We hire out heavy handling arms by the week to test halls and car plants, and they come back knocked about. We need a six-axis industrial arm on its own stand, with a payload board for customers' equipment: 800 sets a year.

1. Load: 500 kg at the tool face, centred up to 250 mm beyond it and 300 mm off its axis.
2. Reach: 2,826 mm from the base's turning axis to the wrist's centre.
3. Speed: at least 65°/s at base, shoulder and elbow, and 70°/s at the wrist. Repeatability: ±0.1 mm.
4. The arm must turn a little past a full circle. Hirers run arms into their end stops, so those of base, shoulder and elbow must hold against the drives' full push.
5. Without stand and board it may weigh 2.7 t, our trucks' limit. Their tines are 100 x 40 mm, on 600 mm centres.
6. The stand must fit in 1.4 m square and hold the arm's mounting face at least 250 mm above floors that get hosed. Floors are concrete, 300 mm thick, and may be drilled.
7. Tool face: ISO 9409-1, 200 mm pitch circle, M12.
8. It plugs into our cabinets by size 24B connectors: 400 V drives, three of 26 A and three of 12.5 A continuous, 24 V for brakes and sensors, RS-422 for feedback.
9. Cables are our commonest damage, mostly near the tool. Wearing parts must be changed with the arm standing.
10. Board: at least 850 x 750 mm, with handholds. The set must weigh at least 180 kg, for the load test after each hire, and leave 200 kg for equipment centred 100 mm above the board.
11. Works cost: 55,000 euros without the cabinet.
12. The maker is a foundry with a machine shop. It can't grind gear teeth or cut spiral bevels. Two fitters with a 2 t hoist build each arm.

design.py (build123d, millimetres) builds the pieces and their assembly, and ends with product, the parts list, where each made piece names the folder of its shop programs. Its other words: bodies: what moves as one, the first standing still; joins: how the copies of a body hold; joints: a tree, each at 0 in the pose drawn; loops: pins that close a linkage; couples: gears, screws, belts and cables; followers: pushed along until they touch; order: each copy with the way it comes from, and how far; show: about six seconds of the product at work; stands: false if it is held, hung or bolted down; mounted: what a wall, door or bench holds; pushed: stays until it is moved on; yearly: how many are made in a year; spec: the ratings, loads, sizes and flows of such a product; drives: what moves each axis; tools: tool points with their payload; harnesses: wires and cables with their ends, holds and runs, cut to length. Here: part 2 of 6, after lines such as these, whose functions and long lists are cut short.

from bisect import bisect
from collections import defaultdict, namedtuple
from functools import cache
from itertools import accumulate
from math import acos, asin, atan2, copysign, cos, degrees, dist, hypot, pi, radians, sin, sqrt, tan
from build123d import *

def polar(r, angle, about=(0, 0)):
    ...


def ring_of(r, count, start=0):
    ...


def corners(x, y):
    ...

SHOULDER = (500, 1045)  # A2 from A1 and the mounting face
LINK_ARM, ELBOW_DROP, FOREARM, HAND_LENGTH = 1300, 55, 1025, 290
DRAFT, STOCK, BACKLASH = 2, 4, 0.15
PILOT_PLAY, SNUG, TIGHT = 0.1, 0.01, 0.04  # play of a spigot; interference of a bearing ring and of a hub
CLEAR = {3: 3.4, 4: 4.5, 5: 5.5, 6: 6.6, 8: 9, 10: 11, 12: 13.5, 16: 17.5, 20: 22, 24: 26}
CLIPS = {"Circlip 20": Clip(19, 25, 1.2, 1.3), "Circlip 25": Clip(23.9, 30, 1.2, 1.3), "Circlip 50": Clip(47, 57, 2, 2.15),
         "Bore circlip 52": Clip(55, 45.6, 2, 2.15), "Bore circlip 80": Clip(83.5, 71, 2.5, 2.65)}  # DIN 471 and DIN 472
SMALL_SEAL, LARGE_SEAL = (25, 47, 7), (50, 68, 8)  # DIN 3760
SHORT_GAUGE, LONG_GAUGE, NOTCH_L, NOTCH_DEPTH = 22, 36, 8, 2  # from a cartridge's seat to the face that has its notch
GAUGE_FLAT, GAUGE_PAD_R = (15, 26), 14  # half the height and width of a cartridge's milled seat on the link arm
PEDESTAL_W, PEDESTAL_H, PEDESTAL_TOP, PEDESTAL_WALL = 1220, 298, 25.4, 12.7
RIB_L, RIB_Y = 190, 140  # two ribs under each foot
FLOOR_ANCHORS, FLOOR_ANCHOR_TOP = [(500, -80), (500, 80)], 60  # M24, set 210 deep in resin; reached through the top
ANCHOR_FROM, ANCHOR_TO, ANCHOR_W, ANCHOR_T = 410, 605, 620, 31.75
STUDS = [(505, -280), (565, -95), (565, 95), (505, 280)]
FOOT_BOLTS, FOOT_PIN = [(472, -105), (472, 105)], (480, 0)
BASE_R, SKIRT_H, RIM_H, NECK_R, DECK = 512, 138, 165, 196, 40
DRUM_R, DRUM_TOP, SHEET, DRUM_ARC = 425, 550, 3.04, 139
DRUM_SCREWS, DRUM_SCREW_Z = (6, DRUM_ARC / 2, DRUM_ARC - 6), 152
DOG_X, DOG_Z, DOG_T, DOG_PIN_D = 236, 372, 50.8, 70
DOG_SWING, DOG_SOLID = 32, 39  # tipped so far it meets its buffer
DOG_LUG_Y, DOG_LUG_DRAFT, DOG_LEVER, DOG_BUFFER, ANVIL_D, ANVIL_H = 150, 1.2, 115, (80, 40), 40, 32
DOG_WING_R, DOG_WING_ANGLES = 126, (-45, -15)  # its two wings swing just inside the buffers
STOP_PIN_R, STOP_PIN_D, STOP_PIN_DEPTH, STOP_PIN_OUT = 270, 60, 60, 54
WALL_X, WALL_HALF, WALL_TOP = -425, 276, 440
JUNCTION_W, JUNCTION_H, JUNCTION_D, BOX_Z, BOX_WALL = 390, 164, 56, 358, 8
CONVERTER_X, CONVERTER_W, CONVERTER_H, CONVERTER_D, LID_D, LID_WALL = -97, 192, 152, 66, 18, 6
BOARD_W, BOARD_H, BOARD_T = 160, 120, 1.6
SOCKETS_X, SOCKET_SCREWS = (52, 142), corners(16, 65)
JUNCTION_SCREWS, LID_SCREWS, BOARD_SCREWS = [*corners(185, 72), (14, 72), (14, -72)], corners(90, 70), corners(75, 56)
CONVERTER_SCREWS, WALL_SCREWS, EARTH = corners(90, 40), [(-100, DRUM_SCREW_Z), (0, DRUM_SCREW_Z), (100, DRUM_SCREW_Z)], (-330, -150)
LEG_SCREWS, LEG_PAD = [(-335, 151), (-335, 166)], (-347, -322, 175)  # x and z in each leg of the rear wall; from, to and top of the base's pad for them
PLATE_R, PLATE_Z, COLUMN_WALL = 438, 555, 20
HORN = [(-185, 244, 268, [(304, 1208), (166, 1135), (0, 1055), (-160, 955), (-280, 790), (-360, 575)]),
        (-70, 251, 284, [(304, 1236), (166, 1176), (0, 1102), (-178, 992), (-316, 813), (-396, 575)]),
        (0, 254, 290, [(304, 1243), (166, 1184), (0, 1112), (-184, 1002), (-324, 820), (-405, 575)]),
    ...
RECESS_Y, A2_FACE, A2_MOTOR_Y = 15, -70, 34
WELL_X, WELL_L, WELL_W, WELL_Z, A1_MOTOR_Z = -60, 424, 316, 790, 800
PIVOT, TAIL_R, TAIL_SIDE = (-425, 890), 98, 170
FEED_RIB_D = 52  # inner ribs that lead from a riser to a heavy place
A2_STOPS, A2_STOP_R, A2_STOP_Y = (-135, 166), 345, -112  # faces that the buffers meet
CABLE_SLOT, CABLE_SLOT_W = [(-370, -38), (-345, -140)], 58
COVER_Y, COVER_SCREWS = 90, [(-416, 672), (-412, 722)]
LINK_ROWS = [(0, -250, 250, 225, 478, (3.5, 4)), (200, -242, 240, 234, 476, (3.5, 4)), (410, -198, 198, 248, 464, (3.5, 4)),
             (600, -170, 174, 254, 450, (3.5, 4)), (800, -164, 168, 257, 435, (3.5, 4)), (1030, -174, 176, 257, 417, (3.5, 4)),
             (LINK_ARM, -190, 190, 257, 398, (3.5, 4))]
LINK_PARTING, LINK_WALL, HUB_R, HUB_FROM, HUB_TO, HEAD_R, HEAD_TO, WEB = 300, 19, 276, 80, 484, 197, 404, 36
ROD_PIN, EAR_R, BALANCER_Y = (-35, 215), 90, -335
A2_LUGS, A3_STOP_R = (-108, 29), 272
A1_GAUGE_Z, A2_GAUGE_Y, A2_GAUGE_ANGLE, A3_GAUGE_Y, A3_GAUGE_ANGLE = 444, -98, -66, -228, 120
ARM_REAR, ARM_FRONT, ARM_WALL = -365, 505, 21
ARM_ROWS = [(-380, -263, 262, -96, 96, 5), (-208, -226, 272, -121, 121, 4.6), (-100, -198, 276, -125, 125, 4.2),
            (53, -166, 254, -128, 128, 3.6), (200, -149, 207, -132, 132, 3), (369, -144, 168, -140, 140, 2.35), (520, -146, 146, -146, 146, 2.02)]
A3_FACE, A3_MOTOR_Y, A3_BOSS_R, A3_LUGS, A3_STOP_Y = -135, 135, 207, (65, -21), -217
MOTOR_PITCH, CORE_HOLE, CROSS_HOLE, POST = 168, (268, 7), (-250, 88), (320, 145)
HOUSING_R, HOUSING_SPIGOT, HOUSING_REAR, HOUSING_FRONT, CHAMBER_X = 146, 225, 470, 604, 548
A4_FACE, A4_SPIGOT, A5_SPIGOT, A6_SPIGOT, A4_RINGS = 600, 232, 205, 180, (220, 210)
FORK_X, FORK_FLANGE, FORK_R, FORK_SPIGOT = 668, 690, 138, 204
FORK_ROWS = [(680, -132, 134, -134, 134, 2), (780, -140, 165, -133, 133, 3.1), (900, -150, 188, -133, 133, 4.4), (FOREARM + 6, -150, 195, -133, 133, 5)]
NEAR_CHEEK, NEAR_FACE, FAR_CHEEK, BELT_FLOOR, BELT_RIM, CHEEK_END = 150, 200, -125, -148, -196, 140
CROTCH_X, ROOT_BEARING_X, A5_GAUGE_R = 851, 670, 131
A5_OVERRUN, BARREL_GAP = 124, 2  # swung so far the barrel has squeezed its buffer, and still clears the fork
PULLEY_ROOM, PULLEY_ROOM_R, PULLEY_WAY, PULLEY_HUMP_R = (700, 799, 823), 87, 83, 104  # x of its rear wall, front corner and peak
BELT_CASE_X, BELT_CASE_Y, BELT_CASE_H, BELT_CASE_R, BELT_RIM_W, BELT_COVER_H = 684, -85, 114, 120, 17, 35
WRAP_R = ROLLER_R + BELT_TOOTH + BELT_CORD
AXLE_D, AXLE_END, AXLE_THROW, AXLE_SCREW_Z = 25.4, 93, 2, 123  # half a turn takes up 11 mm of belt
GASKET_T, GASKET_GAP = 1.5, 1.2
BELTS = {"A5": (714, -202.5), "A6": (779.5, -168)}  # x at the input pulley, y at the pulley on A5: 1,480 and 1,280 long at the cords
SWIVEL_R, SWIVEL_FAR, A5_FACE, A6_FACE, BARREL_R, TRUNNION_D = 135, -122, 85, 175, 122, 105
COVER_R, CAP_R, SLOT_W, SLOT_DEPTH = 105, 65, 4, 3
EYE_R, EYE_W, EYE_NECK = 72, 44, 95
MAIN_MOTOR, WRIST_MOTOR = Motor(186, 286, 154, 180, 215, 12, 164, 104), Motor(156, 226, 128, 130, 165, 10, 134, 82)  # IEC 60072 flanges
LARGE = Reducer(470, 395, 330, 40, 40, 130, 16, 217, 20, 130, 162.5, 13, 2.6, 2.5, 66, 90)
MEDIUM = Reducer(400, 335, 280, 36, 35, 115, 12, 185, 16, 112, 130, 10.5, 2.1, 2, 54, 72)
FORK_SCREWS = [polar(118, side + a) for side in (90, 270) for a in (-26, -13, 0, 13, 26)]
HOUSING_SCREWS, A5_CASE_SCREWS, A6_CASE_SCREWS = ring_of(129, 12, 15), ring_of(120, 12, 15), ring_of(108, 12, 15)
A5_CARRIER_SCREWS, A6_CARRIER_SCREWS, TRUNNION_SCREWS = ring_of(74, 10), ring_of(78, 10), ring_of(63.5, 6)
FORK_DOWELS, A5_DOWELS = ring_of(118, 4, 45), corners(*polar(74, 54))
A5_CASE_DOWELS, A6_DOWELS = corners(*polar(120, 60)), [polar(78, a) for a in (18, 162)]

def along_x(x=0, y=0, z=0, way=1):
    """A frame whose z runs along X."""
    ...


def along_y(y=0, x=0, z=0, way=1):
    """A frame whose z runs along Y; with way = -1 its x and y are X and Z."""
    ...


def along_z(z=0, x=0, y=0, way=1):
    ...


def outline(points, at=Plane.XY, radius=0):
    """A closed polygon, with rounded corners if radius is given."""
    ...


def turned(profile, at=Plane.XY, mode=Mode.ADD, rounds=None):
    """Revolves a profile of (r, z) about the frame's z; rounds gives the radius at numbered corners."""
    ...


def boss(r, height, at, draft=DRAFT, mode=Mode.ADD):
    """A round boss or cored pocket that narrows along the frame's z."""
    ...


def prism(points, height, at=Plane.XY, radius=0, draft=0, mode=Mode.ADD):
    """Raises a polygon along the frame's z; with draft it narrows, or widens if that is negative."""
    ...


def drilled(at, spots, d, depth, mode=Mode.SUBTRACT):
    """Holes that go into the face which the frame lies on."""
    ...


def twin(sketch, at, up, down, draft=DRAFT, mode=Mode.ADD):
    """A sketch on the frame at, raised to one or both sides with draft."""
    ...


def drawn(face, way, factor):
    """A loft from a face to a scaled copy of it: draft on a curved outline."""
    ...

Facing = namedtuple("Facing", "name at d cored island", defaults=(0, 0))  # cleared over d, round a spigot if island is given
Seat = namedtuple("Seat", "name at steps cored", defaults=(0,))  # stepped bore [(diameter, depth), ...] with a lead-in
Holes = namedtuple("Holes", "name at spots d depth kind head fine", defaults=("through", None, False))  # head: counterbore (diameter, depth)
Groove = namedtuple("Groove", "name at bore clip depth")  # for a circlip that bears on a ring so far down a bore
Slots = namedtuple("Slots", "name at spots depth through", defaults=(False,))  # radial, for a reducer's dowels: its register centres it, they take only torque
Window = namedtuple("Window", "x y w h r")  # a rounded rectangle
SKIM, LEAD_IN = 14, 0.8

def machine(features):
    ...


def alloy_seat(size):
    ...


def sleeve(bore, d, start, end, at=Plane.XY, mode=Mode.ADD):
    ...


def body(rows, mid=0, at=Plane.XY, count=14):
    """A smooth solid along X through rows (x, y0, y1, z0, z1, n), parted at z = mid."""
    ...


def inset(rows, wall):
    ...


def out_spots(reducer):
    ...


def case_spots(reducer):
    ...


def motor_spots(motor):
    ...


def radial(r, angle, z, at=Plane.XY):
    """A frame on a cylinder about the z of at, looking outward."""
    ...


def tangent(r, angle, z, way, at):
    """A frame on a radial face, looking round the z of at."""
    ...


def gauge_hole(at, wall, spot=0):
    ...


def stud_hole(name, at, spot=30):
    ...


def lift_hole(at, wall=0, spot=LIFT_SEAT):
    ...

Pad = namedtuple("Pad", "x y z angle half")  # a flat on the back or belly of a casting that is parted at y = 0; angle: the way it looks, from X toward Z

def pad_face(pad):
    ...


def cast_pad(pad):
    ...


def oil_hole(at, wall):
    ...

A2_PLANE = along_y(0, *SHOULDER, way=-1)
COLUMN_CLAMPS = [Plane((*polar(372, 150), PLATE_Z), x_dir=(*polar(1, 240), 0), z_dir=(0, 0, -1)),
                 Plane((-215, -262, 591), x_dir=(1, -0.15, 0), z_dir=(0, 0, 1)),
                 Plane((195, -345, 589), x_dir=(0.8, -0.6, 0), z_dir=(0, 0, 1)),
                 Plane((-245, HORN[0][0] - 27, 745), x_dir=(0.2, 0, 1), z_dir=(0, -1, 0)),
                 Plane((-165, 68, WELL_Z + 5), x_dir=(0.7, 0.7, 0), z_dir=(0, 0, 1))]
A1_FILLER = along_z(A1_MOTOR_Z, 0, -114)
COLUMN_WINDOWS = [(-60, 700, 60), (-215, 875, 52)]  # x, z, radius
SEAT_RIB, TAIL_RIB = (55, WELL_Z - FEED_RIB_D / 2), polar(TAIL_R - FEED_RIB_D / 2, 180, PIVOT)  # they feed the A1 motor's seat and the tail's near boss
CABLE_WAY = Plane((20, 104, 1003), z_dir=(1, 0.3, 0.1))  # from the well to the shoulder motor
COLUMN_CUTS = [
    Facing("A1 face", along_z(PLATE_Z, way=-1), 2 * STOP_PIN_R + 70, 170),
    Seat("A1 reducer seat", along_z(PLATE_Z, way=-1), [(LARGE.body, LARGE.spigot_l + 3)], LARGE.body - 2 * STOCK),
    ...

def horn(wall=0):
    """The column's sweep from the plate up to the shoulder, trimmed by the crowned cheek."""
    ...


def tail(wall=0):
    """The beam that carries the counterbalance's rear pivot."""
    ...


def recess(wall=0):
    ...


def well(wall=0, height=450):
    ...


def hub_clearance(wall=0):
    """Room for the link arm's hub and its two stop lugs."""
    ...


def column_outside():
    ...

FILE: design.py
@cache
def column_room():
    """What the cores leave free: the hollow, the motor well and the two gear rooms."""
    wall = COLUMN_WALL
    with BuildPart() as part:
        add(horn(wall))
        add(tail(wall))
        prism([(-600, HORN[0][0] + wall), (800, HORN[0][0] + wall), (800, 400), (-600, 400)], 760, along_z(596), mode=Mode.INTERSECT)
        turned([(0, -400), (150, -400), (150, -2), (214, -2), (214, 18), (260, 18), (260, 400), (0, 400)], A2_PLANE, Mode.SUBTRACT)
        sleeve(0, 210, 140, 200, along_y(0, *PIVOT, way=-1), Mode.SUBTRACT)
        sleeve(0, 180, TAIL_SIDE - 75, 250, along_y(0, *PIVOT), Mode.SUBTRACT)
        for solid in (hub_clearance(wall), recess(wall), well(wall)):
            add(solid, mode=Mode.SUBTRACT)
        for spot, end in ((SEAT_RIB, -60), (TAIL_RIB, TAIL_SIDE)):
            sleeve(0, FEED_RIB_D, HORN[0][0], end, along_y(0, *spot), Mode.SUBTRACT)
        prism([(-520, 540), (-283, 540), (-283, 760), (-520, 760)], 300, along_y(wall, way=-1), 40, 0, Mode.SUBTRACT)
        turned([(0, 590), (245, 590), (235, 626), (110, 630), (108, 750), (135, 765), (135, 780), (0, 780)], mode=Mode.SUBTRACT)
        boss(52, 38, along_z(590, -STOP_PIN_R), 10, Mode.SUBTRACT)
        prism([(-420, 665), (-290, 665), (-290, 830), (-402, 830)], 44, along_y(COVER_Y - 22, way=-1), 6)
        sleeve(0, 52, 100, LINK_PARTING + STOCK, along_y(0, *PIVOT, way=-1))
        add(well())
        boss(134, A1_MOTOR_Z + STOCK - WELL_Z + 2, along_z(WELL_Z - 2), 5, Mode.SUBTRACT)
        boss(22, 10, COLUMN_CLAMPS[4].offset(-7), 10, Mode.SUBTRACT)
        seat_r = LARGE.body / 2 - STOCK
        turned([(0, PLATE_Z - 20), (seat_r, PLATE_Z - 20), (seat_r, PLATE_Z + 46), (85, PLATE_Z + 52), (85, A1_MOTOR_Z + 20), (0, A1_MOTOR_Z + 20)])
        prism([(-13, -10), (13, -10), (13, 45), (-13, 45)], 12, A1_FILLER.offset(-26), 6)  # oil way under the filler
        turned([(0, A2_FACE - STOCK), (seat_r, A2_FACE - STOCK), (seat_r - 2, A2_FACE + 48), (85, A2_FACE + 48), (83, A2_MOTOR_Y + STOCK),
                (0, A2_MOTOR_Y + STOCK)], along_y(0, *SHOULDER))
        for x, z, r in COLUMN_WINDOWS:
            boss(r, 75 if z < WELL_Z else 130, along_y(HORN[0][0], x, z), 0)
        boss(GROMMET_D / 2 - 0.5, 250, CABLE_WAY, 0)
    return part.part


def make_column():
    with BuildPart() as part:
        add(column_outside())
        add(column_room(), mode=Mode.SUBTRACT)
        machine(COLUMN_CUTS)
        with BuildSketch(along_z(PLATE_Z - 10)):
            SlotCenterPoint(Vector(CABLE_SLOT[0]) / 2 + Vector(CABLE_SLOT[1]) / 2, CABLE_SLOT[0], CABLE_SLOT_W)
        extrude(amount=55, mode=Mode.SUBTRACT)
    return part.part


# ---------------------------------------------------------------- link arm
SIDE = along_y(way=-1)  # x and y are X and Z, z is -Y
HEAD_PLANE = along_y(0, LINK_ARM, way=-1)
HUB_SEAT, HEAD_SEAT = LARGE.height - A2_FACE, MEDIUM.height - A3_FACE
LINK_BUFFERS = [tangent(A2_STOP_R, a, -A2_STOP_Y, way, SIDE) for a, way in zip(A2_LUGS, (-1, 1))]
LINK_CLAMPS = [Plane((225, -482, 0), x_dir=(1, 0, 0), z_dir=(0, -1, 0)), Plane((640, -455, 0), x_dir=(1, 0, 0), z_dir=(0, -1, 0)),
               Plane((1095, -447.8, 0), x_dir=(cos(radians(40)), -sin(radians(40)), 0), z_dir=(-sin(radians(40)), -cos(radians(40)), 0))]
LINK_LIFTS = [along_y(-HUB_FROM - 2, 306, 102), along_y(-250, 913, 10), along_y(-428, 975, way=-1)]  # it hangs upright by the last two
A2_GAUGE = radial(LARGE.flange / 2 + LONG_GAUGE, A2_GAUGE_ANGLE, -A2_GAUGE_Y, SIDE)
A3_GAUGE = radial(MEDIUM.body / 2 + SHORT_GAUGE, A3_GAUGE_ANGLE, -A3_GAUGE_Y, HEAD_PLANE)
LINK_WINDOWS = [(430, 55), (850, 50)]  # core holes in the outer face: x, radius
BACK_KNOBS = [(72, 286, 26), (168, 262, 12)]  # two lugs on the back, by the hub: x, z, radius
LINK_CUTS = [
    Facing("hub face", along_y(5 - HUB_SEAT), LARGE.carrier + 44, 116),
    Seat("A2 carrier seat", along_y(5 - HUB_SEAT), [(LARGE.carrier, 5)], 116),
    Facing("head face", along_y(5 - HEAD_SEAT, LINK_ARM), MEDIUM.carrier + 44, 116),
    Seat("A3 carrier seat", along_y(5 - HEAD_SEAT, LINK_ARM), [(MEDIUM.carrier, 5)], 116),
    Holes("A2 carrier screws", along_y(-HUB_SEAT), out_spots(LARGE), CLEAR[20], DECK),
    Holes("A3 carrier screws", along_y(-HEAD_SEAT, LINK_ARM), out_spots(MEDIUM), CLEAR[16], WEB),
    Facing("hub screw face", SIDE.offset(HUB_SEAT + DECK), 2 * LARGE.out_r + 40, 116),
    Facing("head screw face", HEAD_PLANE.offset(HEAD_SEAT + WEB), 2 * MEDIUM.out_r + 34, 116),
    Facing("rod pin face", along_y(-LINK_PARTING, *ROD_PIN, way=-1), 110, 52),
    Seat("rod pin seat", along_y(-LINK_PARTING, *ROD_PIN, way=-1), [(60, 62)], 52),
    *[stud_hole("buffer", at, 0) for at in LINK_BUFFERS],
    *[stud_hole("conduit clamp", at) for at in LINK_CLAMPS[:2]],
    stud_hole("slanted conduit clamp", LINK_CLAMPS[2], 0),
    *[lift_hole(at, wall) for at, wall in zip(LINK_LIFTS, (0, 27, 27))],
    gauge_hole(A2_GAUGE, 25),
    gauge_hole(A3_GAUGE, 18),
]


def rod_clearance(wall=0):
    """The hub is cut back where the counterbalance's rod swings."""
    r = EYE_R + 12 + wall
    with BuildSketch(SIDE.offset(LINK_PARTING + STOCK - wall), mode=Mode.PRIVATE) as fan:
        with BuildLine():
            a, b = polar(r, -43, ROD_PIN), polar(r, -48, ROD_PIN)
            Polyline(a, polar(420, 47, a), polar(600, 135, a), polar(520, 222, b), b, close=True)
        make_face()
    return drawn(fan.sketch.face(), Vector(0, -260, 0), 1.2)


def screw_pockets(wall=0, mode=Mode.SUBTRACT):
    boss(LARGE.out_r + 26 + wall, 280, SIDE.offset(HUB_SEAT + DECK + STOCK - 2 * wall), -3, mode)
    boss(MEDIUM.out_r + 30 + wall, 200, HEAD_PLANE.offset(HEAD_SEAT + WEB + STOCK - 2 * wall), -3, mode)


@cache
def link_outside():
    mid = LINK_PARTING
    with BuildPart() as part:
        add(body(LINK_ROWS, mid, SIDE))
        turned([(0, HUB_FROM), (HUB_R - 6, HUB_FROM), (HUB_R, mid), (HUB_R - 14, 420), (HUB_R - 70, HUB_TO), (0, HUB_TO)], SIDE, rounds={1: 6, 3: 70, 4: 30})
        turned([(0, HEAD_SEAT - 5 - STOCK), (158, HEAD_SEAT - 5 - STOCK), (161, HEAD_SEAT - 2), (HEAD_R - 2, HEAD_SEAT - 2), (HEAD_R, mid),
                (HEAD_R - 4, HEAD_TO), (0, HEAD_TO)], HEAD_PLANE, rounds={5: 36})
        twin(outline(ring_of(EAR_R + 14, 6), along_y(-mid, *ROD_PIN, way=-1), EAR_R - 1), SIDE, STOCK, 85)
        add(rod_clearance(), mode=Mode.SUBTRACT)
        prism([(-HUB_R - 1, -42), (-250, -42), (-250, 42), (-HUB_R - 1, 42)], 26, along_y(-mid), 0, 1.2)  # pad for the gate
        boss(38, 90, along_y(-280, LINK_ARM - A3_STOP_R))  # the elbow's stop
        boss(40, 32, along_y(-280, 913, 10), 5)
        for x, z, r in BACK_KNOBS:
            twin(outline([(x - r, 225), (x + r, 225), (x + r, z + r), (x - r, z + r)], SIDE.offset(mid), r - 1), SIDE, 3, 40)
        boss(28, 21, LINK_LIFTS[2].offset(-18), 10)
        boss(GAUGE_PAD_R, 2 * STOCK, A2_GAUGE.offset(-STOCK), 10)  # carries A2's gauge cartridge
        ear = MEDIUM.body / 2 + SHORT_GAUGE + STOCK  # carries A3's gauge cartridge
        prism([(171, -20), (ear, -20), (ear, 20), (171, 20)], 36, along_y(-HEAD_SEAT, LINK_ARM).rotated((0, -A3_GAUGE_ANGLE, 0)), 4, DRAFT)
        for at in LINK_CLAMPS[:2]:
            boss(26, 33, at.offset(-30), 10)
        turned([(0, 395), (58, 395), (56, 415), (6, 457), (0, 457)], along_y(0, 1112, way=-1))
    return part.part


def link_lugs():
    """The two stop lugs on the hub's skirt; the lower one's root is spread both ways, and its toe passes under the column's stop."""
    low, high = A2_LUGS
    at = SIDE.offset(HUB_FROM + 2)
    prism([polar(255, -50), polar(305, -24), polar(338, 8), polar(385, high), polar(255, high)], 56, at, 6)
    prism([polar(255, low - 22), polar(296, low), polar(378, low), polar(374, low + 7), polar(255, low + 42)], 56, at, 6)
    for x, z, r in ((306, 102, 26), (268, -112, 14)):
        boss(r, 6, along_y(-HUB_FROM - 4, x, z), 10)


@cache
def link_room():
    with BuildPart() as part:
        add(body(inset(LINK_ROWS, LINK_WALL), LINK_PARTING, SIDE))
        prism([(150, -300), (1230, -300), (1230, 300), (150, 300)], 600, SIDE, mode=Mode.INTERSECT)
        turned([(0, 275), (HUB_R - 26, 275), (HUB_R - 38, 410), (HUB_R - 75, HUB_TO - 34), (0, HUB_TO - 34)], SIDE)
        sleeve(0, 2 * HUB_R, 0, 270, SIDE, Mode.SUBTRACT)
        add(rod_clearance(LINK_WALL + 16), mode=Mode.SUBTRACT)
        screw_pockets(LINK_WALL + 6)
        for at in LINK_CLAMPS[:2]:
            boss(22, 50, at.offset(-36), -10, Mode.SUBTRACT)
        boss(29, 60, along_y(-360, 1102, way=-1))
        for x, r in LINK_WINDOWS:
            boss(r + 6, 160, along_y(-370, x, way=-1))
    return part.part


def link_hollows():
    """The cup over the shoulder's reducer, the two screw pockets and the holes between them."""
    cup = LARGE.flange / 2 + 10
    floor = HUB_SEAT - 5 - STOCK
    with BuildPart(mode=Mode.PRIVATE) as part:
        turned([(0, HUB_FROM - 1), (cup + 3, HUB_FROM - 1), (cup, HUB_SEAT + 45), (LARGE.carrier / 2 + 22, HUB_SEAT + 45), (LARGE.carrier / 2 + 19, floor),
                (60, floor), (58, 300), (0, 300)], SIDE, rounds={2: 20, 3: 20})
        boss(60, 80, HEAD_PLANE.offset(HEAD_SEAT - 20))
        screw_pockets(mode=Mode.ADD)
        sleeve(0, 52, LINK_PARTING - 58, LINK_PARTING + 10, along_y(0, *ROD_PIN, way=-1))
    return part.part


def make_link_arm():
    with BuildPart() as part:
        add(link_outside())
        link_lugs()
        add(link_hollows(), mode=Mode.SUBTRACT)
        add(link_room(), mode=Mode.SUBTRACT)
        machine(LINK_CUTS)
        for at in (A2_GAUGE, A3_GAUGE):  # milled flats set the feelers' gaps
            prism(corners(*GAUGE_FLAT), SKIM, at, mode=Mode.SUBTRACT)
    return part.part


# ---------------------------------------------------------------- forearm
A3_PLANE = along_y(0, 0, ELBOW_DROP, -1)
ARM_BUFFERS = [tangent(A3_STOP_R, a, -A3_STOP_Y, way, A3_PLANE) for a, way in zip(A3_LUGS, (1, -1))]
ARM_CLAMPS = [Plane((352, -143, 0), x_dir=(-0.15, 0, -1), z_dir=(0, -1, 0)), Plane((141, -121, -130), x_dir=(-0.92, 0, -0.39), z_dir=(0, -1, 0)),
              Plane((-165, -121, -120), x_dir=(-0.8, 0, 0.6), z_dir=(0, -1, 0)), Plane((-322, -110, 132), x_dir=(-0.6, 0, 0.8), z_dir=(0, -1, 0)),
              Plane((-318, -112, -18), x_dir=(-0.9, 0, 0.4), z_dir=(0, -1, 0))]
BELLY_PAD = Pad(-300, -45, -250, 282, 20)
BELLY_CLAMP = Plane(pad_face(BELLY_PAD).location * Rot(0, 0, -50))
ARM_LIFT = along_y(123, -212, 140)  # the forearm hangs level by this thread and the cable post's
# The stop lugs and the ribs that brace them: corners (radius, angle) about A3, and the reach from the parting. The ribs end under the link arm's stop.
# The drive's peak and the loaded arm's weight put 106 kN on a buffer, and at most 160 MPa into the roots, where A356-T6 yields at 165.
A3_STOPS = [([(180, 66.3), (304, 65.8), (298, 52), (180, 36)], 28 - A3_STOP_Y), ([(180, 60), (290, 58), (296, 68), (244, 90), (212, 122), (170, 100)], 185),
            ([(180, -22.3), (302, -21.8), (285, -13), (281, 5), (180, 20)], 28 - A3_STOP_Y), ([(180, -15), (282, -15), (282, -24), (240, -28), (180, -32)], 170)]
LUG_POCKETS = [([(140, 48), (268, 56), (266, 70), (222, 92), (205, 102), (140, 102)], 35),  # a stepped core in the upper lug's root
               ([(200, 54), (250, 57), (250, 72), (217, 91), (200, 98), (200, 83), (200, 68)], 58), ([(239, 55.5), (264, 57), (262, 69), (239, 74)], 139)]
WRIST_MOTORS = [along_x(ARM_REAR, 0, z, -1) for z in (MOTOR_PITCH, -MOTOR_PITCH, 0)]  # A4, A5, A6
SEAL_Y, SEAL_DEPTH, POST_Y, GROMMET_Y, GROMMET_D = -78, 14, -150, 94, 70
ARM_CUTS = [
    Facing("A3 face", along_y(A3_FACE, 0, ELBOW_DROP, -1), 2 * A3_BOSS_R + 6, MEDIUM.body - 2 * STOCK),
    Seat("A3 reducer seat", along_y(A3_FACE, 0, ELBOW_DROP, -1), [(MEDIUM.body, MEDIUM.spigot_l + 3)], MEDIUM.body - 3 * STOCK),
    Facing("seal face", along_y(SEAL_Y, 0, ELBOW_DROP, -1), 90, 40),
    Seat("seal seat", along_y(SEAL_Y, 0, ELBOW_DROP, -1), [(62, SEAL_DEPTH), (54, 22)], 40),
    Holes("A3 case screws", along_y(A3_FACE, 0, ELBOW_DROP, -1), case_spots(MEDIUM), 12, 28, "tap"),
    Holes("cable post", along_y(POST_Y, *POST, way=-1), [(0, 0)], 16, 30, "tap", (50, 0)),
    Facing("motor face", along_y(A3_MOTOR_Y, 0, ELBOW_DROP), 290, 166),
    Seat("motor seat", along_y(A3_MOTOR_Y, 0, ELBOW_DROP), [(MAIN_MOTOR.spigot, 8)], 166),
    Holes("motor screws", along_y(A3_MOTOR_Y, 0, ELBOW_DROP), motor_spots(MAIN_MOTOR), 12, 25, "tap"),
    Facing("core plug face", along_y(A3_MOTOR_Y + 3, *CORE_HOLE), 140, 90),
    Seat("core plug seat", along_y(A3_MOTOR_Y + 3, *CORE_HOLE), [(100, 12)], 90),
    *[Seat("cable way", along_y(side * 124, *CROSS_HOLE, way=side), [(GROMMET_D, 42)]) for side in (1, -1)],
    Facing("wrist face", along_x(ARM_FRONT), 310, HOUSING_SPIGOT - 2 * STOCK),
    Seat("wrist seat", along_x(ARM_FRONT), [(HOUSING_SPIGOT, 45)], HOUSING_SPIGOT - 2 * STOCK),
    Holes("wrist screws", along_x(ARM_FRONT), HOUSING_SCREWS, 10, 26, "tap"),
    *[Seat("wrist motor seat", at, [(WRIST_MOTOR.spigot, 8)], WRIST_MOTOR.spigot - 2 * STOCK) for at in WRIST_MOTORS],
    *[Holes("wrist motor screws", at, motor_spots(WRIST_MOTOR), 10, 22, "tap") for at in WRIST_MOTORS],
    *[stud_hole("buffer", at, 0) for at in ARM_BUFFERS],
    *[stud_hole("conduit clamp", at) for at in ARM_CLAMPS],
    stud_hole("belly clamp", BELLY_CLAMP, 0),
    lift_hole(ARM_LIFT, 30),
]


@cache
def arm_outside():
    rear, front = ARM_REAR - 5, ARM_FRONT + 5.5
    with BuildPart() as part:
        add(body(ARM_ROWS, 0, SIDE))
        with BuildSketch(along_y(60, way=-1), mode=Mode.PRIVATE) as band:
            Polygon((-372, -84), (505, -84), (505, -52), (-372, -52), align=None)
        with BuildPart(mode=Mode.PRIVATE) as ledge:  # the ledge along the near side
            extrude(band.sketch, 80, dir=(0, 1, 0))
            prism([(-400, 0), (520, 0), (520, 128), (200, 135), (-208, 129), (-400, 100)], 200, along_z(-150), mode=Mode.INTERSECT)
            prism([(40, -90), (150, -70), (150, -59), (40, -50)], 1000, along_x(-450), mode=Mode.INTERSECT)
        add(ledge.part)
        prism([(rear, 0), (rear + 4, -200), (front - 4, -200), (front, 0), (front - 4, 200), (rear + 4, 200)], 800, along_z(-400), mode=Mode.INTERSECT)
        boss(A3_BOSS_R + 4, STOCK - A3_FACE, A3_PLANE, 1.5)
        prism(corners(103, 103), 50, along_y(A3_MOTOR_Y + STOCK - 50, 0, ELBOW_DROP), 24, 3)
        boss(66, 42, along_y(100, *CORE_HOLE), 5)
        with BuildPart(mode=Mode.PRIVATE) as lugs:
            for points, reach in A3_STOPS:
                prism([polar(*corner) for corner in points], reach, A3_PLANE, 8, 1.1)
            turned([(0, 0), (A3_BOSS_R + 12, 0), (A3_BOSS_R + 19, 200), (0, 200)], A3_PLANE.offset(-A3_FACE - 1), Mode.SUBTRACT, {1: 10})
        add(lugs.part)
        turned([(0, 240), (36, 240), (32, 324), (0, 326)], along_z(0, -222), rounds={2: 4})  # boss for a supplementary load
        for x, z, lean in ((-296, 226, 48), (-292, -198, -50)):  # flat pads on the shoulders
            with BuildPart(mode=Mode.PRIVATE) as pad:
                with BuildSketch(along_y(0, x, z), mode=Mode.PRIVATE) as oval:
                    Ellipse(54, 27, rotation=0 if z > 0 else -12)
                twin(oval.sketch, along_y(), 140, 0, 1.5)
                split(bisect_by=Plane((x, 102, z), z_dir=(-0.12, cos(radians(lean / 2)), sin(radians(lean / 2)))), keep=Keep.BOTTOM)
            add(pad.part)
        for x, y, z in ((294, 118, 137), (298, 132, -92), (-212, 126, 140)):
            boss(21, y, along_y(0, x, z), 1.5)
        boss(28, STOCK - POST_Y, along_y(0, *POST, way=-1), 1.5)
        for at in ARM_CLAMPS:
            boss(22, 3 - at.origin.Y, at.offset(at.origin.Y), 1.5)
        cast_pad(BELLY_PAD)
        twin(outline([(70, -150), (-30, -208), (-96, -224), (-112, -186)], SIDE, 10), SIDE, 30, 12, 3)  # keel under the elbow
    return part.part


@cache
def arm_room():
    with BuildPart() as part:
        add(body(inset(ARM_ROWS, ARM_WALL), 0, SIDE))
        prism([(ARM_REAR + 32, -400), (ARM_FRONT - 42, -400), (ARM_FRONT - 42, 400), (ARM_REAR + 32, 400)], 800, along_z(-400), mode=Mode.INTERSECT)
        boss(A3_BOSS_R - 3, 100, A3_PLANE.offset(-SEAL_Y - 20), 0, Mode.SUBTRACT)
        prism(corners(100, 100), 60, along_y(A3_MOTOR_Y - 38, 0, ELBOW_DROP), 24, 0, Mode.SUBTRACT)
        for points, depth in LUG_POCKETS:
            prism([polar(*corner) for corner in points], depth, A3_PLANE.offset(ARM_WALL), 5)
        seat_r = MEDIUM.body / 2 - STOCK
        turned([(0, -A3_MOTOR_Y - STOCK), (83, -A3_MOTOR_Y - STOCK), (85, -60), (22, -60), (22, STOCK - SEAL_Y), (seat_r - 2, STOCK - SEAL_Y),
                (seat_r, STOCK - A3_FACE), (0, STOCK - A3_FACE)], A3_PLANE)
        sleeve(0, HOUSING_SPIGOT - 2 * STOCK, ARM_FRONT - 60, ARM_FRONT + 20, along_x())
        for at in WRIST_MOTORS:
            sleeve(0, WRIST_MOTOR.spigot - 2 * STOCK, -50, 20, at)
        sleeve(0, 92, 60, 142, along_y(0, *CORE_HOLE))
    return part.part


def make_forearm():
    with BuildPart() as part:
        add(arm_outside())
        add(arm_room(), mode=Mode.SUBTRACT)
        split(bisect_by=along_x(ARM_REAR))
        machine(ARM_CUTS)
    return part.part


# ---------------------------------------------------------------- wrist fork
A5_PLANE = along_y(0, FOREARM)
AXLES = [(x + WRAP_R, y + WRAP_R) for x, y in BELTS.values()]
JOURNALS = [polar(AXLE_THROW, 135, axle) for axle in AXLES]  # drawn at the middle of their setting
FORK_BUFFERS = [Plane((830.8, 10, side * 60), x_dir=(0, 1, 0), z_dir=(cos(radians(30)), 0, side / 2)) for side in (1, -1)]
A5_GAUGE = along_y(A5_FACE + 60 + LONG_GAUGE, FOREARM - A5_GAUGE_R)
FORK_ROOT, CROTCH = along_x(FORK_X - 4, way=-1), along_x(CROTCH_X)
ROOT_SEAL_X, A5_SCREW_SINK = ROOT_BEARING_X + 19, 15.5


def belt_case(at, less=0):
    """Outline of the belt room's rim, seen along A5."""
    r, h = BELT_CASE_R - less, BELT_CASE_H - less
    with BuildSketch(at, mode=Mode.PRIVATE) as sketch:
        with BuildLine():
            Polyline((FOREARM, r), (BELT_CASE_X + less + 2, h), (BELT_CASE_X + less - 1, 0), (BELT_CASE_X + less + 2, -h), (FOREARM, -r))
            ThreePointArc((FOREARM, -r), (FOREARM + r, 0), (FOREARM, r))
        make_face()
        fillet(sketch.vertices().group_by(Axis.X)[1], 40 - less)
    return sketch.sketch


def rim_height(x):
    return BELT_CASE_H - BELT_RIM_W / 2 + (BELT_CASE_R - BELT_CASE_H) * (x - BELT_CASE_X) / (FOREARM - BELT_CASE_X)


def belt_cover_spots():
    edge = BELT_RIM_W / 2
    half = [(BELT_CASE_X + edge, 45), *((x, rim_height(x)) for x in (815, 920, FOREARM)), polar(BELT_CASE_R - edge, 30, (FOREARM, 0))]
    return [(x, side * z) for side in (1, -1) for x, z in half]


FORK_CUTS = [
    Facing("spigot end", FORK_ROOT, FORK_SPIGOT + 20, 52),
    Facing("root face", along_x(FORK_X, way=-1), 2 * FORK_R + 6, 0, FORK_SPIGOT - PILOT_PLAY),
    Seat("tube bearing seat", FORK_ROOT, [(alloy_seat("6010"), ROOT_BEARING_X + 20 - FORK_X), (LARGE_SEAL[1], ROOT_SEAL_X + 12 - FORK_X), (60, 38)], 52),
    Groove("tube bearing clip", FORK_ROOT, 80, CLIPS["Bore circlip 80"], ROOT_BEARING_X + 4 - FORK_X),
    Seat("cap seat", CROTCH, [(47, 8), (43, 38)]),  # the key reaches the A6 shaft's end screw through it
    Holes("root screws", along_x(FORK_X, way=-1), FORK_SCREWS, CLEAR[12], FORK_FLANGE - FORK_X),
    Slots("root dowels", along_x(FORK_X, way=-1), FORK_DOWELS, 21),
    Holes("screw seats", along_x(FORK_FLANGE + SKIM), FORK_SCREWS, 25, SKIM, "flat"),
    Facing("far bearing face", along_y(BELT_FLOOR, FOREARM, way=-1), 200, 172),
    Seat("far bearing seat", along_y(BELT_FLOOR, FOREARM, way=-1), [(alloy_seat("61830"), 20.3), (182, 25)], 172),
    Facing("carrier face", along_y(NEAR_CHEEK, FOREARM, way=-1), 180),
    Holes("belt cover screws", along_y(BELT_RIM, way=-1), belt_cover_spots(), 6, 14, "tap"),
    Facing("cheek face", along_y(NEAR_FACE, FOREARM), 2 * COVER_R + 30, 190),
    Seat("cover seat and pilot", along_y(NEAR_FACE, FOREARM), [(2 * COVER_R, 10), (50, NEAR_FACE - NEAR_CHEEK + 1)], 42),
    Holes("carrier screws", along_y(NEAR_FACE - 10, FOREARM), A5_CARRIER_SCREWS, CLEAR[12], NEAR_FACE - 10 - NEAR_CHEEK, head=(25, A5_SCREW_SINK)),
    Slots("carrier dowels", along_y(NEAR_FACE - 10, FOREARM), A5_DOWELS, NEAR_FACE - 10 - NEAR_CHEEK, through=True),
    Holes("axle screws", along_z(AXLE_SCREW_Z), JOURNALS, 10.2, AXLE_SCREW_Z - AXLE_END + 1),
    Holes("axle pins", along_z(-AXLE_SCREW_Z, way=-1), [(x, -y) for x, y in JOURNALS], 10 - 2 * SNUG, AXLE_SCREW_Z - AXLE_END, "ream through"),  # tight on a 10 m6 dowel
    *[stud_hole("buffer", at, 0) for at in FORK_BUFFERS],
    gauge_hole(A5_GAUGE, 29, 24),
]
AXLE_PADS = [(Window(x, z, 54, 24, 10), y + 17 - BELT_RIM) for x, y in JOURNALS for z in (AXLE_END - 12, AXLE_SCREW_Z + 12)]  # each milled so deep from the rim

@cache
def fork_outside():
    with BuildPart() as part:
        add(body(FORK_ROWS))
        for side in (1, -1):  # scallops for the root screws
            prism([(y, side * z) for y, z in ((-68, 93), (68, 93), (81, 153), (-81, 153))], 260, along_x(640), 16, mode=Mode.SUBTRACT)
        sleeve(0, 2 * PULLEY_HUMP_R, FORK_FLANGE, CROTCH_X, along_x())
        turned([(0, FORK_X - 7), (FORK_R, FORK_X - 7), (FORK_R, FORK_FLANGE + 2), (0, FORK_FLANGE + 8)], along_x())
        turned([(0, NEAR_CHEEK - 20), (CHEEK_END, NEAR_CHEEK - 20), (CHEEK_END, 172), (COVER_R + 6, NEAR_FACE + 3), (0, NEAR_FACE + 3)], A5_PLANE, rounds={2: 30})
        extrude(belt_case(along_y(BELT_CASE_Y, way=-1)), BELT_CASE_Y - BELT_RIM + STOCK, dir=(0, -1, 0))
        for x, y in JOURNALS:
            boss(15, 18, along_z(AXLE_SCREW_Z - 15, x, y), 8)
    return part.part


def fork_gap():
    """The room in which the swivel housing swings."""
    crotch = [(1200, -200), (1200, 200), (750, 200), (CROTCH_X, 25), (CROTCH_X, -25), (750, -200)]
    with BuildPart(mode=Mode.PRIVATE) as part:
        prism(crotch, -2 * FAR_CHEEK, along_y(-FAR_CHEEK, way=-1))
        with BuildPart(mode=Mode.PRIVATE) as haunch:  # over A6's rollers; its corners are hollowed for the barrel
            prism([(740, -122), (863, -122), (863, 127), (740, 127)], 45, along_y(BELT_CASE_Y, way=-1), 38)
            for side in (1, -1):
                sleeve(0, 2 * (BARREL_R + BARREL_GAP), SWIVEL_R, HAND_LENGTH, radial(0, side * A5_OVERRUN, 0, A5_PLANE), Mode.SUBTRACT)
        add(haunch.part, mode=Mode.SUBTRACT)
        sleeve(0, 2 * CHEEK_END + 6, 0, NEAR_CHEEK + 3, A5_PLANE)
        prism([(935, -200), (1200, -200), (1200, 200), (935, 200)], NEAR_CHEEK + 3, along_y(NEAR_CHEEK + 3, way=-1))
        boss(89, 6, along_y(NEAR_CHEEK + 3, FOREARM, way=-1), 5, Mode.SUBTRACT)
    return part.part


@cache
def fork_room():
    """The input pulleys overhang in it, with room for a belt to pass in front of their shaft's end and over their flanges."""
    rear, corner, peak = PULLEY_ROOM
    with BuildPart() as part:
        extrude(belt_case(along_y(BELT_FLOOR - 2, way=-1), BELT_RIM_W), 70, dir=(0, -1, 0))
        prism([(701, -96), (852, -99), (852, 99), (701, 96)], 65, along_y(-98, way=-1), 20)  # for the rollers
        flare = [(-30, PULLEY_WAY - 1), (-70, PULLEY_WAY + 3.5), (-100, PULLEY_WAY + 7)]  # for the belts' edges, which rise as they twist
        prism([*flare, *((y, -z) for y, z in reversed(flare))], corner - rear - 4, along_x(rear + 2))
        for half, near, depth in ((PULLEY_WAY, 0, 146), (70, 150, 150)):
            with BuildPart(mode=Mode.PRIVATE) as side:
                prism([(rear, -half), (corner, -half), (peak, 0), (corner, half), (rear, half)], depth, along_y(near, way=-1), 5)
                split(bisect_by=Plane((698, 104, 0), z_dir=(0.27, -1, 0)))
            add(side.part)
        turned([(0, rear), (PULLEY_ROOM_R, rear), (PULLEY_ROOM_R, corner - 1), (0, corner - 1)], along_x(), rounds={1: 4, 2: 4})
        turned([(0, rear), (PULLEY_WAY - 1, rear), (PULLEY_WAY - 1, corner), (0, peak - 2)], along_x())
        for x, y in JOURNALS:
            sleeve(0, 28, AXLE_END - 3, AXLE_END + 15, along_z(0, x, y), Mode.SUBTRACT)
        turned([(0, NEAR_CHEEK - 10), (21, NEAR_CHEEK - 10), (21, NEAR_FACE - 7), (COVER_R - 5, NEAR_FACE - 7), (COVER_R - 3, NEAR_FACE + 10), (0, NEAR_FACE + 10)], A5_PLANE)
        sleeve(0, 54, FORK_X - 20, 720, along_x())
        sleeve(0, 174, BELT_FLOOR - 10, FAR_CHEEK + 10, A5_PLANE)
    return part.part


def make_wrist_fork():
    with BuildPart() as part:
        add(fork_outside())
        add(fork_gap(), mode=Mode.SUBTRACT)
        add(fork_room(), mode=Mode.SUBTRACT)
        split(bisect_by=along_y(BELT_RIM))
        machine(FORK_CUTS)
        for pad, depth in AXLE_PADS:
            windows([pad], along_y(BELT_RIM, way=-1), depth)
    return part.part


BELT_COVER_CUTS = [Holes("rim screws", along_z(8), belt_cover_spots(), CLEAR[6], 8, head=(11, 0))]


def belt_cover_outside():
    with BuildPart(mode=Mode.PRIVATE) as part:
        twin(belt_case(along_z(-3)), Plane.XY, 13, 0)
        twin(belt_case(along_z(9), 12), Plane.XY, BELT_COVER_H - 9, 0, 10)
    return part.part


def belt_cover_room():
    return drawn(belt_case(along_z(-3), BELT_RIM_W).face(), Vector(0, 0, BELT_COVER_H - 3), 0.97)


def make_belt_cover():
    with BuildPart() as part:
        add(belt_cover_outside())
        add(belt_cover_room(), mode=Mode.SUBTRACT)
        split(bisect_by=Plane.XY)
        machine(BELT_COVER_CUTS)
    return part.part


def make_belt_gasket():
    with BuildPart() as part:
        extrude(belt_case(Plane.XY), GASKET_T, dir=(0, 0, 1))
        extrude(belt_case(Plane.XY, BELT_RIM_W), GASKET_T, dir=(0, 0, 1), mode=Mode.SUBTRACT)
        drilled(along_z(GASKET_T), belt_cover_spots(), CLEAR[6], GASKET_T)
    return part.part


# ---------------------------------------------------------------- swivel housing
SWIVEL_PLUGS = [radial(SWIVEL_R - 3, angle, -10, along_y()) for angle in (180, 270)]
SWIVEL_CUTS = [
    Facing("A5 face", along_y(A5_FACE), 2 * SWIVEL_R + 6, 196),
    Seat("A5 reducer seat", along_y(A5_FACE), [(A5_SPIGOT, 23)], 196),
    Holes("A5 case screws", along_y(A5_FACE), A5_CASE_SCREWS, 10, 22, "tap"),
    Slots("A5 case dowels", along_y(A5_FACE), A5_CASE_DOWELS, 20),
    Facing("trunnion face", along_y(SWIVEL_FAR, way=-1), 200, TRUNNION_D - 2 * STOCK),
    Seat("trunnion seat", along_y(SWIVEL_FAR, way=-1), [(TRUNNION_D, 50)], TRUNNION_D - 2 * STOCK),
    Holes("trunnion screws", along_y(SWIVEL_FAR, way=-1), TRUNNION_SCREWS, 8, 18, "tap"),
    Facing("A6 face", along_x(A6_FACE), 2 * BARREL_R + 6, 172),
    Seat("A6 reducer seat", along_x(A6_FACE), [(A6_SPIGOT, 18)], 172),
    Holes("A6 case screws", along_x(A6_FACE), A6_CASE_SCREWS, 10, 22, "tap"),
    *[oil_hole(at, 24) for at in SWIVEL_PLUGS],
]


@cache
def swivel_outside():
    with BuildPart() as part:
        turned([(0, 0), (84, 0), (84, 100), (BARREL_R, 140), (BARREL_R, A6_FACE + 3), (0, A6_FACE + 3)], along_x(), rounds={3: 12})
        sleeve(0, 2 * SWIVEL_R + 6, A5_FACE + 3, 200, along_y(), Mode.SUBTRACT)
        turned([(0, SWIVEL_FAR - 3), (92, SWIVEL_FAR - 3), (SWIVEL_R, -75), (SWIVEL_R, A5_FACE + 3), (0, A5_FACE + 3)], along_y(), rounds={2: 50})
    return part.part


@cache
def swivel_room():
    with BuildPart() as part:
        turned([(0, SWIVEL_FAR - 20), (TRUNNION_D / 2 - STOCK, SWIVEL_FAR - 20), (TRUNNION_D / 2 - STOCK, -82), (112, -74), (112, 45), (98, 52),
                (98, A5_FACE + 20), (0, A5_FACE + 20)], along_y(), rounds={3: 25})
        turned([(0, 0), (58, 0), (58, 116), (86, 144), (86, A6_FACE + 20), (0, A6_FACE + 20)], along_x())
    return part.part


def make_swivel_housing():
    with BuildPart() as part:
        add(swivel_outside())
        add(swivel_room(), mode=Mode.SUBTRACT)
        machine(SWIVEL_CUTS)
    return part.part


# ---------------------------------------------------------------- plates and sheet metal
def windows(cutouts, at, depth, mode=Mode.SUBTRACT):
    """Rounded rectangles, taken into the face which the frame lies on."""
    with BuildSketch(at) as sketch:
        for x, y, w, h, r in cutouts:
            with Locations((x, y)):
                RectangleRounded(w, h, r)
    extrude(sketch.sketch, -depth, mode=mode)


def quartered(spots):
    return [polar(hypot(x, y), degrees(atan2(y, x)) + a) for a in (0, 90, 180, 270) for x, y in spots]


PEDESTAL_CUTS = [Holes("anchor studs", along_z(PEDESTAL_TOP), quartered(STUDS), 16, PEDESTAL_TOP, "tap through")]


def make_pedestal_top(cuts=PEDESTAL_CUTS):
    with BuildPart() as part:
        prism(corners(PEDESTAL_W / 2, PEDESTAL_W / 2), PEDESTAL_TOP, radius=2)
        drilled(along_z(PEDESTAL_TOP), [(0, 0)], 600, PEDESTAL_TOP)
        drilled(along_z(PEDESTAL_TOP), quartered(FLOOR_ANCHORS), 64, PEDESTAL_TOP)  # under the anchor plates
        machine(cuts)
    return part.part


def upright(length):
    with BuildPart() as part:
        prism([(0, 0), (length, 0), (length, PEDESTAL_H - PEDESTAL_TOP), (0, PEDESTAL_H - PEDESTAL_TOP)], PEDESTAL_WALL)
    return part.part


def make_pedestal_wall():
    return upright(PEDESTAL_W - PEDESTAL_WALL)


def make_pedestal_rib():
    return upright(RIB_L)


FOOT_CUTS = [Holes("floor anchors", along_z(PEDESTAL_TOP), FLOOR_ANCHORS, 25, PEDESTAL_TOP)]


def make_pedestal_foot(cuts=FOOT_CUTS):
    """Lies on the floor between a wall and two ribs, and is welded to all three."""
    wall, half = PEDESTAL_W / 2 - PEDESTAL_WALL, RIB_Y - PEDESTAL_WALL / 2
    with BuildPart() as part:
        prism([(wall - RIB_L, -half), (wall, -half), (wall, half), (wall - RIB_L, half)], PEDESTAL_TOP, radius=10)
        machine(cuts)
    return part.part


ANCHOR_CUTS = [Holes("stud holes", along_z(ANCHOR_T), STUDS, CLEAR[16], ANCHOR_T),
               Holes("foundation bolts", along_z(ANCHOR_T), FOOT_BOLTS, 24, ANCHOR_T, "tap through"),
               Holes("locating pin", along_z(ANCHOR_T), [FOOT_PIN], 20, ANCHOR_T, "ream through")]


def make_anchor_plate(cuts=ANCHOR_CUTS):
    with BuildPart() as part:
        prism([(ANCHOR_FROM, -ANCHOR_W / 2), (ANCHOR_TO, -ANCHOR_W / 2), (ANCHOR_TO, ANCHOR_W / 2), (ANCHOR_FROM, ANCHOR_W / 2)], ANCHOR_T, radius=3)
        machine(cuts)
    return part.part


DRUM_GAP, STRIP_FROM = 0.2, DRUM_ARC + 0.55  # degrees


def rolled(bottom, top, start, end):
    wall = [(DRUM_R - SHEET, bottom), (DRUM_R, bottom), (DRUM_R, top), (DRUM_R - SHEET, top)]
    revolve(outline(wall, Plane.XZ.rotated((0, 0, start))), Axis.Z, end - start)


def make_drum_guard():
    with BuildPart() as part:
        rolled(SKIRT_H + 1, DRUM_TOP, DRUM_GAP, DRUM_ARC - DRUM_GAP)
        for angle in DRUM_SCREWS:
            drilled(radial(DRUM_R + 1, angle, DRUM_SCREW_Z), [(0, 0)], 7, 6)
    return part.part


def make_drum_strip():
    with BuildPart() as part:
        rolled(WALL_TOP + SHEET, DRUM_TOP, STRIP_FROM, 360 - STRIP_FROM)
    return part.part


BEND_R, LEG_X = 4, -324
WALL_FOOT = 118
WALL_LEG = [(WALL_X + BEND_R, WALL_FOOT), (-370, WALL_FOOT), (LEG_X - 12, SKIRT_H + 3), (LEG_X, SKIRT_H + 3), (LEG_X, 535), (-352, 535), (-366, WALL_TOP),
            (WALL_X + BEND_R, WALL_TOP)]  # x, z
WALL_BACK = [(WALL_HALF - BEND_R, WALL_FOOT), (215, WALL_FOOT), (150, SKIRT_H + 3)]  # its lower edge: y, z
WALL_GLANDS, GLAND_HOLE = {"Motor gland": (SOCKETS_X[1], BOX_Z), "Resolver gland": (-105, BOX_Z - 32)}, 40
WALL_FACE = Plane((WALL_X - SHEET, 0, 0), x_dir=(0, -1, 0), z_dir=(-1, 0, 0))
WALL_BOLTS = [(x, BOX_Z + y) for x, y in JUNCTION_SCREWS]


def make_rear_wall():
    flat = WALL_HALF - BEND_R
    with BuildPart() as part:
        prism([(flat, WALL_TOP), *WALL_BACK, *((-y, z) for y, z in reversed(WALL_BACK)), (-flat, WALL_TOP)], SHEET, WALL_FACE.offset(-SHEET))
        for side in (1, -1):
            prism(WALL_LEG, SHEET, along_y(side * WALL_HALF + SHEET * (side > 0), way=-1))
            bend = Plane((WALL_X + BEND_R, side * flat, 0), x_dir=(-1, 0, 0), z_dir=(0, 1, 0))
            revolve(outline([(BEND_R, WALL_FOOT), (BEND_R + SHEET, WALL_FOOT), (BEND_R + SHEET, WALL_TOP), (BEND_R, WALL_TOP)], bend),
                    Axis(bend.origin, (0, 0, -side)), 90)
        drilled(WALL_FACE, WALL_GLANDS.values(), GLAND_HOLE, SHEET)
        drilled(WALL_FACE, WALL_SCREWS, 7, SHEET)
        drilled(along_y(-WALL_HALF - SHEET, way=-1), LEG_SCREWS, 7, 2 * (WALL_HALF + SHEET))
        drilled(WALL_FACE, WALL_BOLTS, CLEAR[5], SHEET)
    return part.part


def make_box_top():
    with BuildPart() as part:
        prism([(WALL_X - SHEET, -WALL_HALF), (LEG_X, -WALL_HALF), (LEG_X, WALL_HALF), (WALL_X - SHEET, WALL_HALF)], SHEET, radius=2)
        drilled(along_z(SHEET), [(0, 0)], 2 * (DRUM_R - SHEET - 4), SHEET)
    return part.part


COVER_BACK, COVER_END, COVER_LOW, COVER_HIGH = -492, -205, 672, 802
COVER_FLANK = [(COVER_BACK + BEND_R, COVER_LOW), (COVER_BACK + 22, COVER_LOW), (-425, 618), (-396, 618), (-396, 738), (COVER_BACK + 14, COVER_HIGH),
               (COVER_BACK + BEND_R, COVER_HIGH)]


def make_slot_cover():
    with BuildPart() as part:
        prism(COVER_FLANK, SHEET, along_y(COVER_Y + SHEET, way=-1))
        bend = Plane((COVER_BACK + BEND_R, COVER_Y - BEND_R, 0), x_dir=(-1, 0, 0), z_dir=(0, 1, 0))
        revolve(outline([(BEND_R, COVER_LOW), (BEND_R + SHEET, COVER_LOW), (BEND_R + SHEET, COVER_HIGH), (BEND_R, COVER_HIGH)], bend), Axis(bend.origin, (0, 0, -1)), 90)
        prism([(COVER_Y - BEND_R, COVER_LOW), (COVER_END, COVER_LOW), (COVER_END + 70, COVER_HIGH), (COVER_Y - BEND_R, COVER_HIGH)], SHEET, along_x(COVER_BACK - SHEET))
        drilled(along_y(COVER_Y, way=-1), COVER_SCREWS, 7, SHEET)
    return part.part


DOG_TAIL = [Vector(DOG_LUG_Y - ANVIL_H, up - DOG_LEVER).rotate(Axis.Z, -DOG_SOLID) for up in (-24, 50)]  # lands flat on its anvil
DOG_FLANK = [*((p.X, p.Y) for p in DOG_TAIL), *(polar(DOG_WING_R, a) for a in DOG_WING_ANGLES), (65, 0), (21, 135), (40, 176)]
ANVIL_PROFILE = [(0, -18), (5, -18, 1), (5, -3), (3.8, -3), (3.8, 0), (ANVIL_D / 2, 0, 0.5), (ANVIL_D / 2, ANVIL_H, 1.5), (0, ANVIL_H)]
ANVIL_CUTS = [Holes("tommy bar", radial(ANVIL_D / 2, 0, ANVIL_H / 2), [(0, 0)], 6, 14, "blind")]
DOG_CUTS = [Seat("pivot", along_z(DOG_T), [(DOG_PIN_D + PILOT_PLAY, DOG_T)])]


def make_stop_dog(cuts=DOG_CUTS):
    """Hangs upright by its tail; the column's pin tips it against a buffer, so A1 goes beyond half a turn each way.
    The weight of its wings swings it back on its greased pivot, so that the pin finds its head when it comes round from the other side.
    
    The drive's peak puts 96 kN on the head and 125 kN on the anvil, under 140 MPa in both.
    The controller's limits brake the axes first; a crash at full speed bends the stops, which are then renewed."""
    with BuildPart() as part:
        prism([*DOG_FLANK, *((-x, y) for x, y in reversed(DOG_FLANK))], DOG_T, radius=6)
        machine(cuts)
    return part.part


def make_stop_anvil():
    return plain(ANVIL_PROFILE, ANVIL_CUTS)


# ---------------------------------------------------------------- connection boxes
JUNCTION = Window(0, 0, JUNCTION_W, JUNCTION_H, 6)
JUNCTION_ROOM = Window(0, 0, 350, 120, 12)
CONVERTER, CONVERTER_ROOM, CONVERTER_WAY, BOARD_DEPTH = Window(0, 0, CONVERTER_W, CONVERTER_H, 5), Window(0, 0, 168, 128, 10), Window(0, 0, 148, 100, 10), 12
JUNCTION_WAYS = [CONVERTER_WAY._replace(x=CONVERTER_X), *(Window(x, 0, 36, 112, 6) for x in SOCKETS_X)]  # cut-outs for size 24B bulkhead housings
JUNCTION_CUTS = [Holes("wall screws", along_z(JUNCTION_D), JUNCTION_SCREWS, 6.6, JUNCTION_D, head=(10, 11)),
                 Holes("converter box screws", along_z(JUNCTION_D), [(CONVERTER_X + x, y) for x, y in CONVERTER_SCREWS], 4, 10, "tap"),
                 Holes("socket screws", along_z(JUNCTION_D), [(at + x, y) for at in SOCKETS_X for x, y in SOCKET_SCREWS], 4, 10, "tap")]
CONVERTER_CUTS = [Holes("box screws", along_z(CONVERTER_D), CONVERTER_SCREWS, 4.5, CONVERTER_D, head=(8, 44)),
                  Holes("lid screws", along_z(CONVERTER_D), LID_SCREWS, 4, 10, "tap"),
                  Holes("board screws", along_z(CONVERTER_D - BOARD_DEPTH), BOARD_SCREWS, 3, 8, "tap")]
LID_CUTS = [Holes("lid screws", along_z(LID_D), LID_SCREWS, CLEAR[4], LID_D, head=(8, 6))]


def make_junction_box():
    with BuildPart() as part:
        windows([JUNCTION], along_z(JUNCTION_D), JUNCTION_D, Mode.ADD)
        windows([JUNCTION_ROOM], along_z(JUNCTION_D - BOX_WALL), JUNCTION_D)
        windows(JUNCTION_WAYS, along_z(JUNCTION_D), BOX_WALL)
        machine(JUNCTION_CUTS)
    return part.part


def make_converter_box():
    with BuildPart() as part:
        windows([CONVERTER], along_z(CONVERTER_D), CONVERTER_D, Mode.ADD)
        windows([CONVERTER_ROOM], along_z(CONVERTER_D), BOARD_DEPTH)
        windows([CONVERTER_WAY], along_z(CONVERTER_D), CONVERTER_D)
        machine(CONVERTER_CUTS)
    return part.part


def make_converter_lid():
    with BuildPart() as part:
        windows([CONVERTER], along_z(LID_D), LID_D, Mode.ADD)
        windows([CONVERTER_ROOM], along_z(LID_D - LID_WALL), LID_D)
        machine(LID_CUTS)
    return part.part


def box_gasket(box, room, spots, d):
    with BuildPart() as part:
        windows([box], along_z(GASKET_T), GASKET_T, Mode.ADD)
        windows([room], along_z(GASKET_T), GASKET_T)
        drilled(along_z(GASKET_T), spots, CLEAR[d], GASKET_T)
    return part.part


def make_junction_gasket():
    return box_gasket(JUNCTION, JUNCTION_ROOM, JUNCTION_SCREWS, 5)


def make_converter_gasket():
    return box_gasket(CONVERTER, CONVERTER_ROOM, CONVERTER_SCREWS + LID_SCREWS, 4)


def make_converter_board():
    with BuildPart() as part:
        prism(corners(BOARD_W / 2, BOARD_H / 2), BOARD_T)
        drilled(along_z(BOARD_T), BOARD_SCREWS, 3.2, BOARD_T)
    return part.part
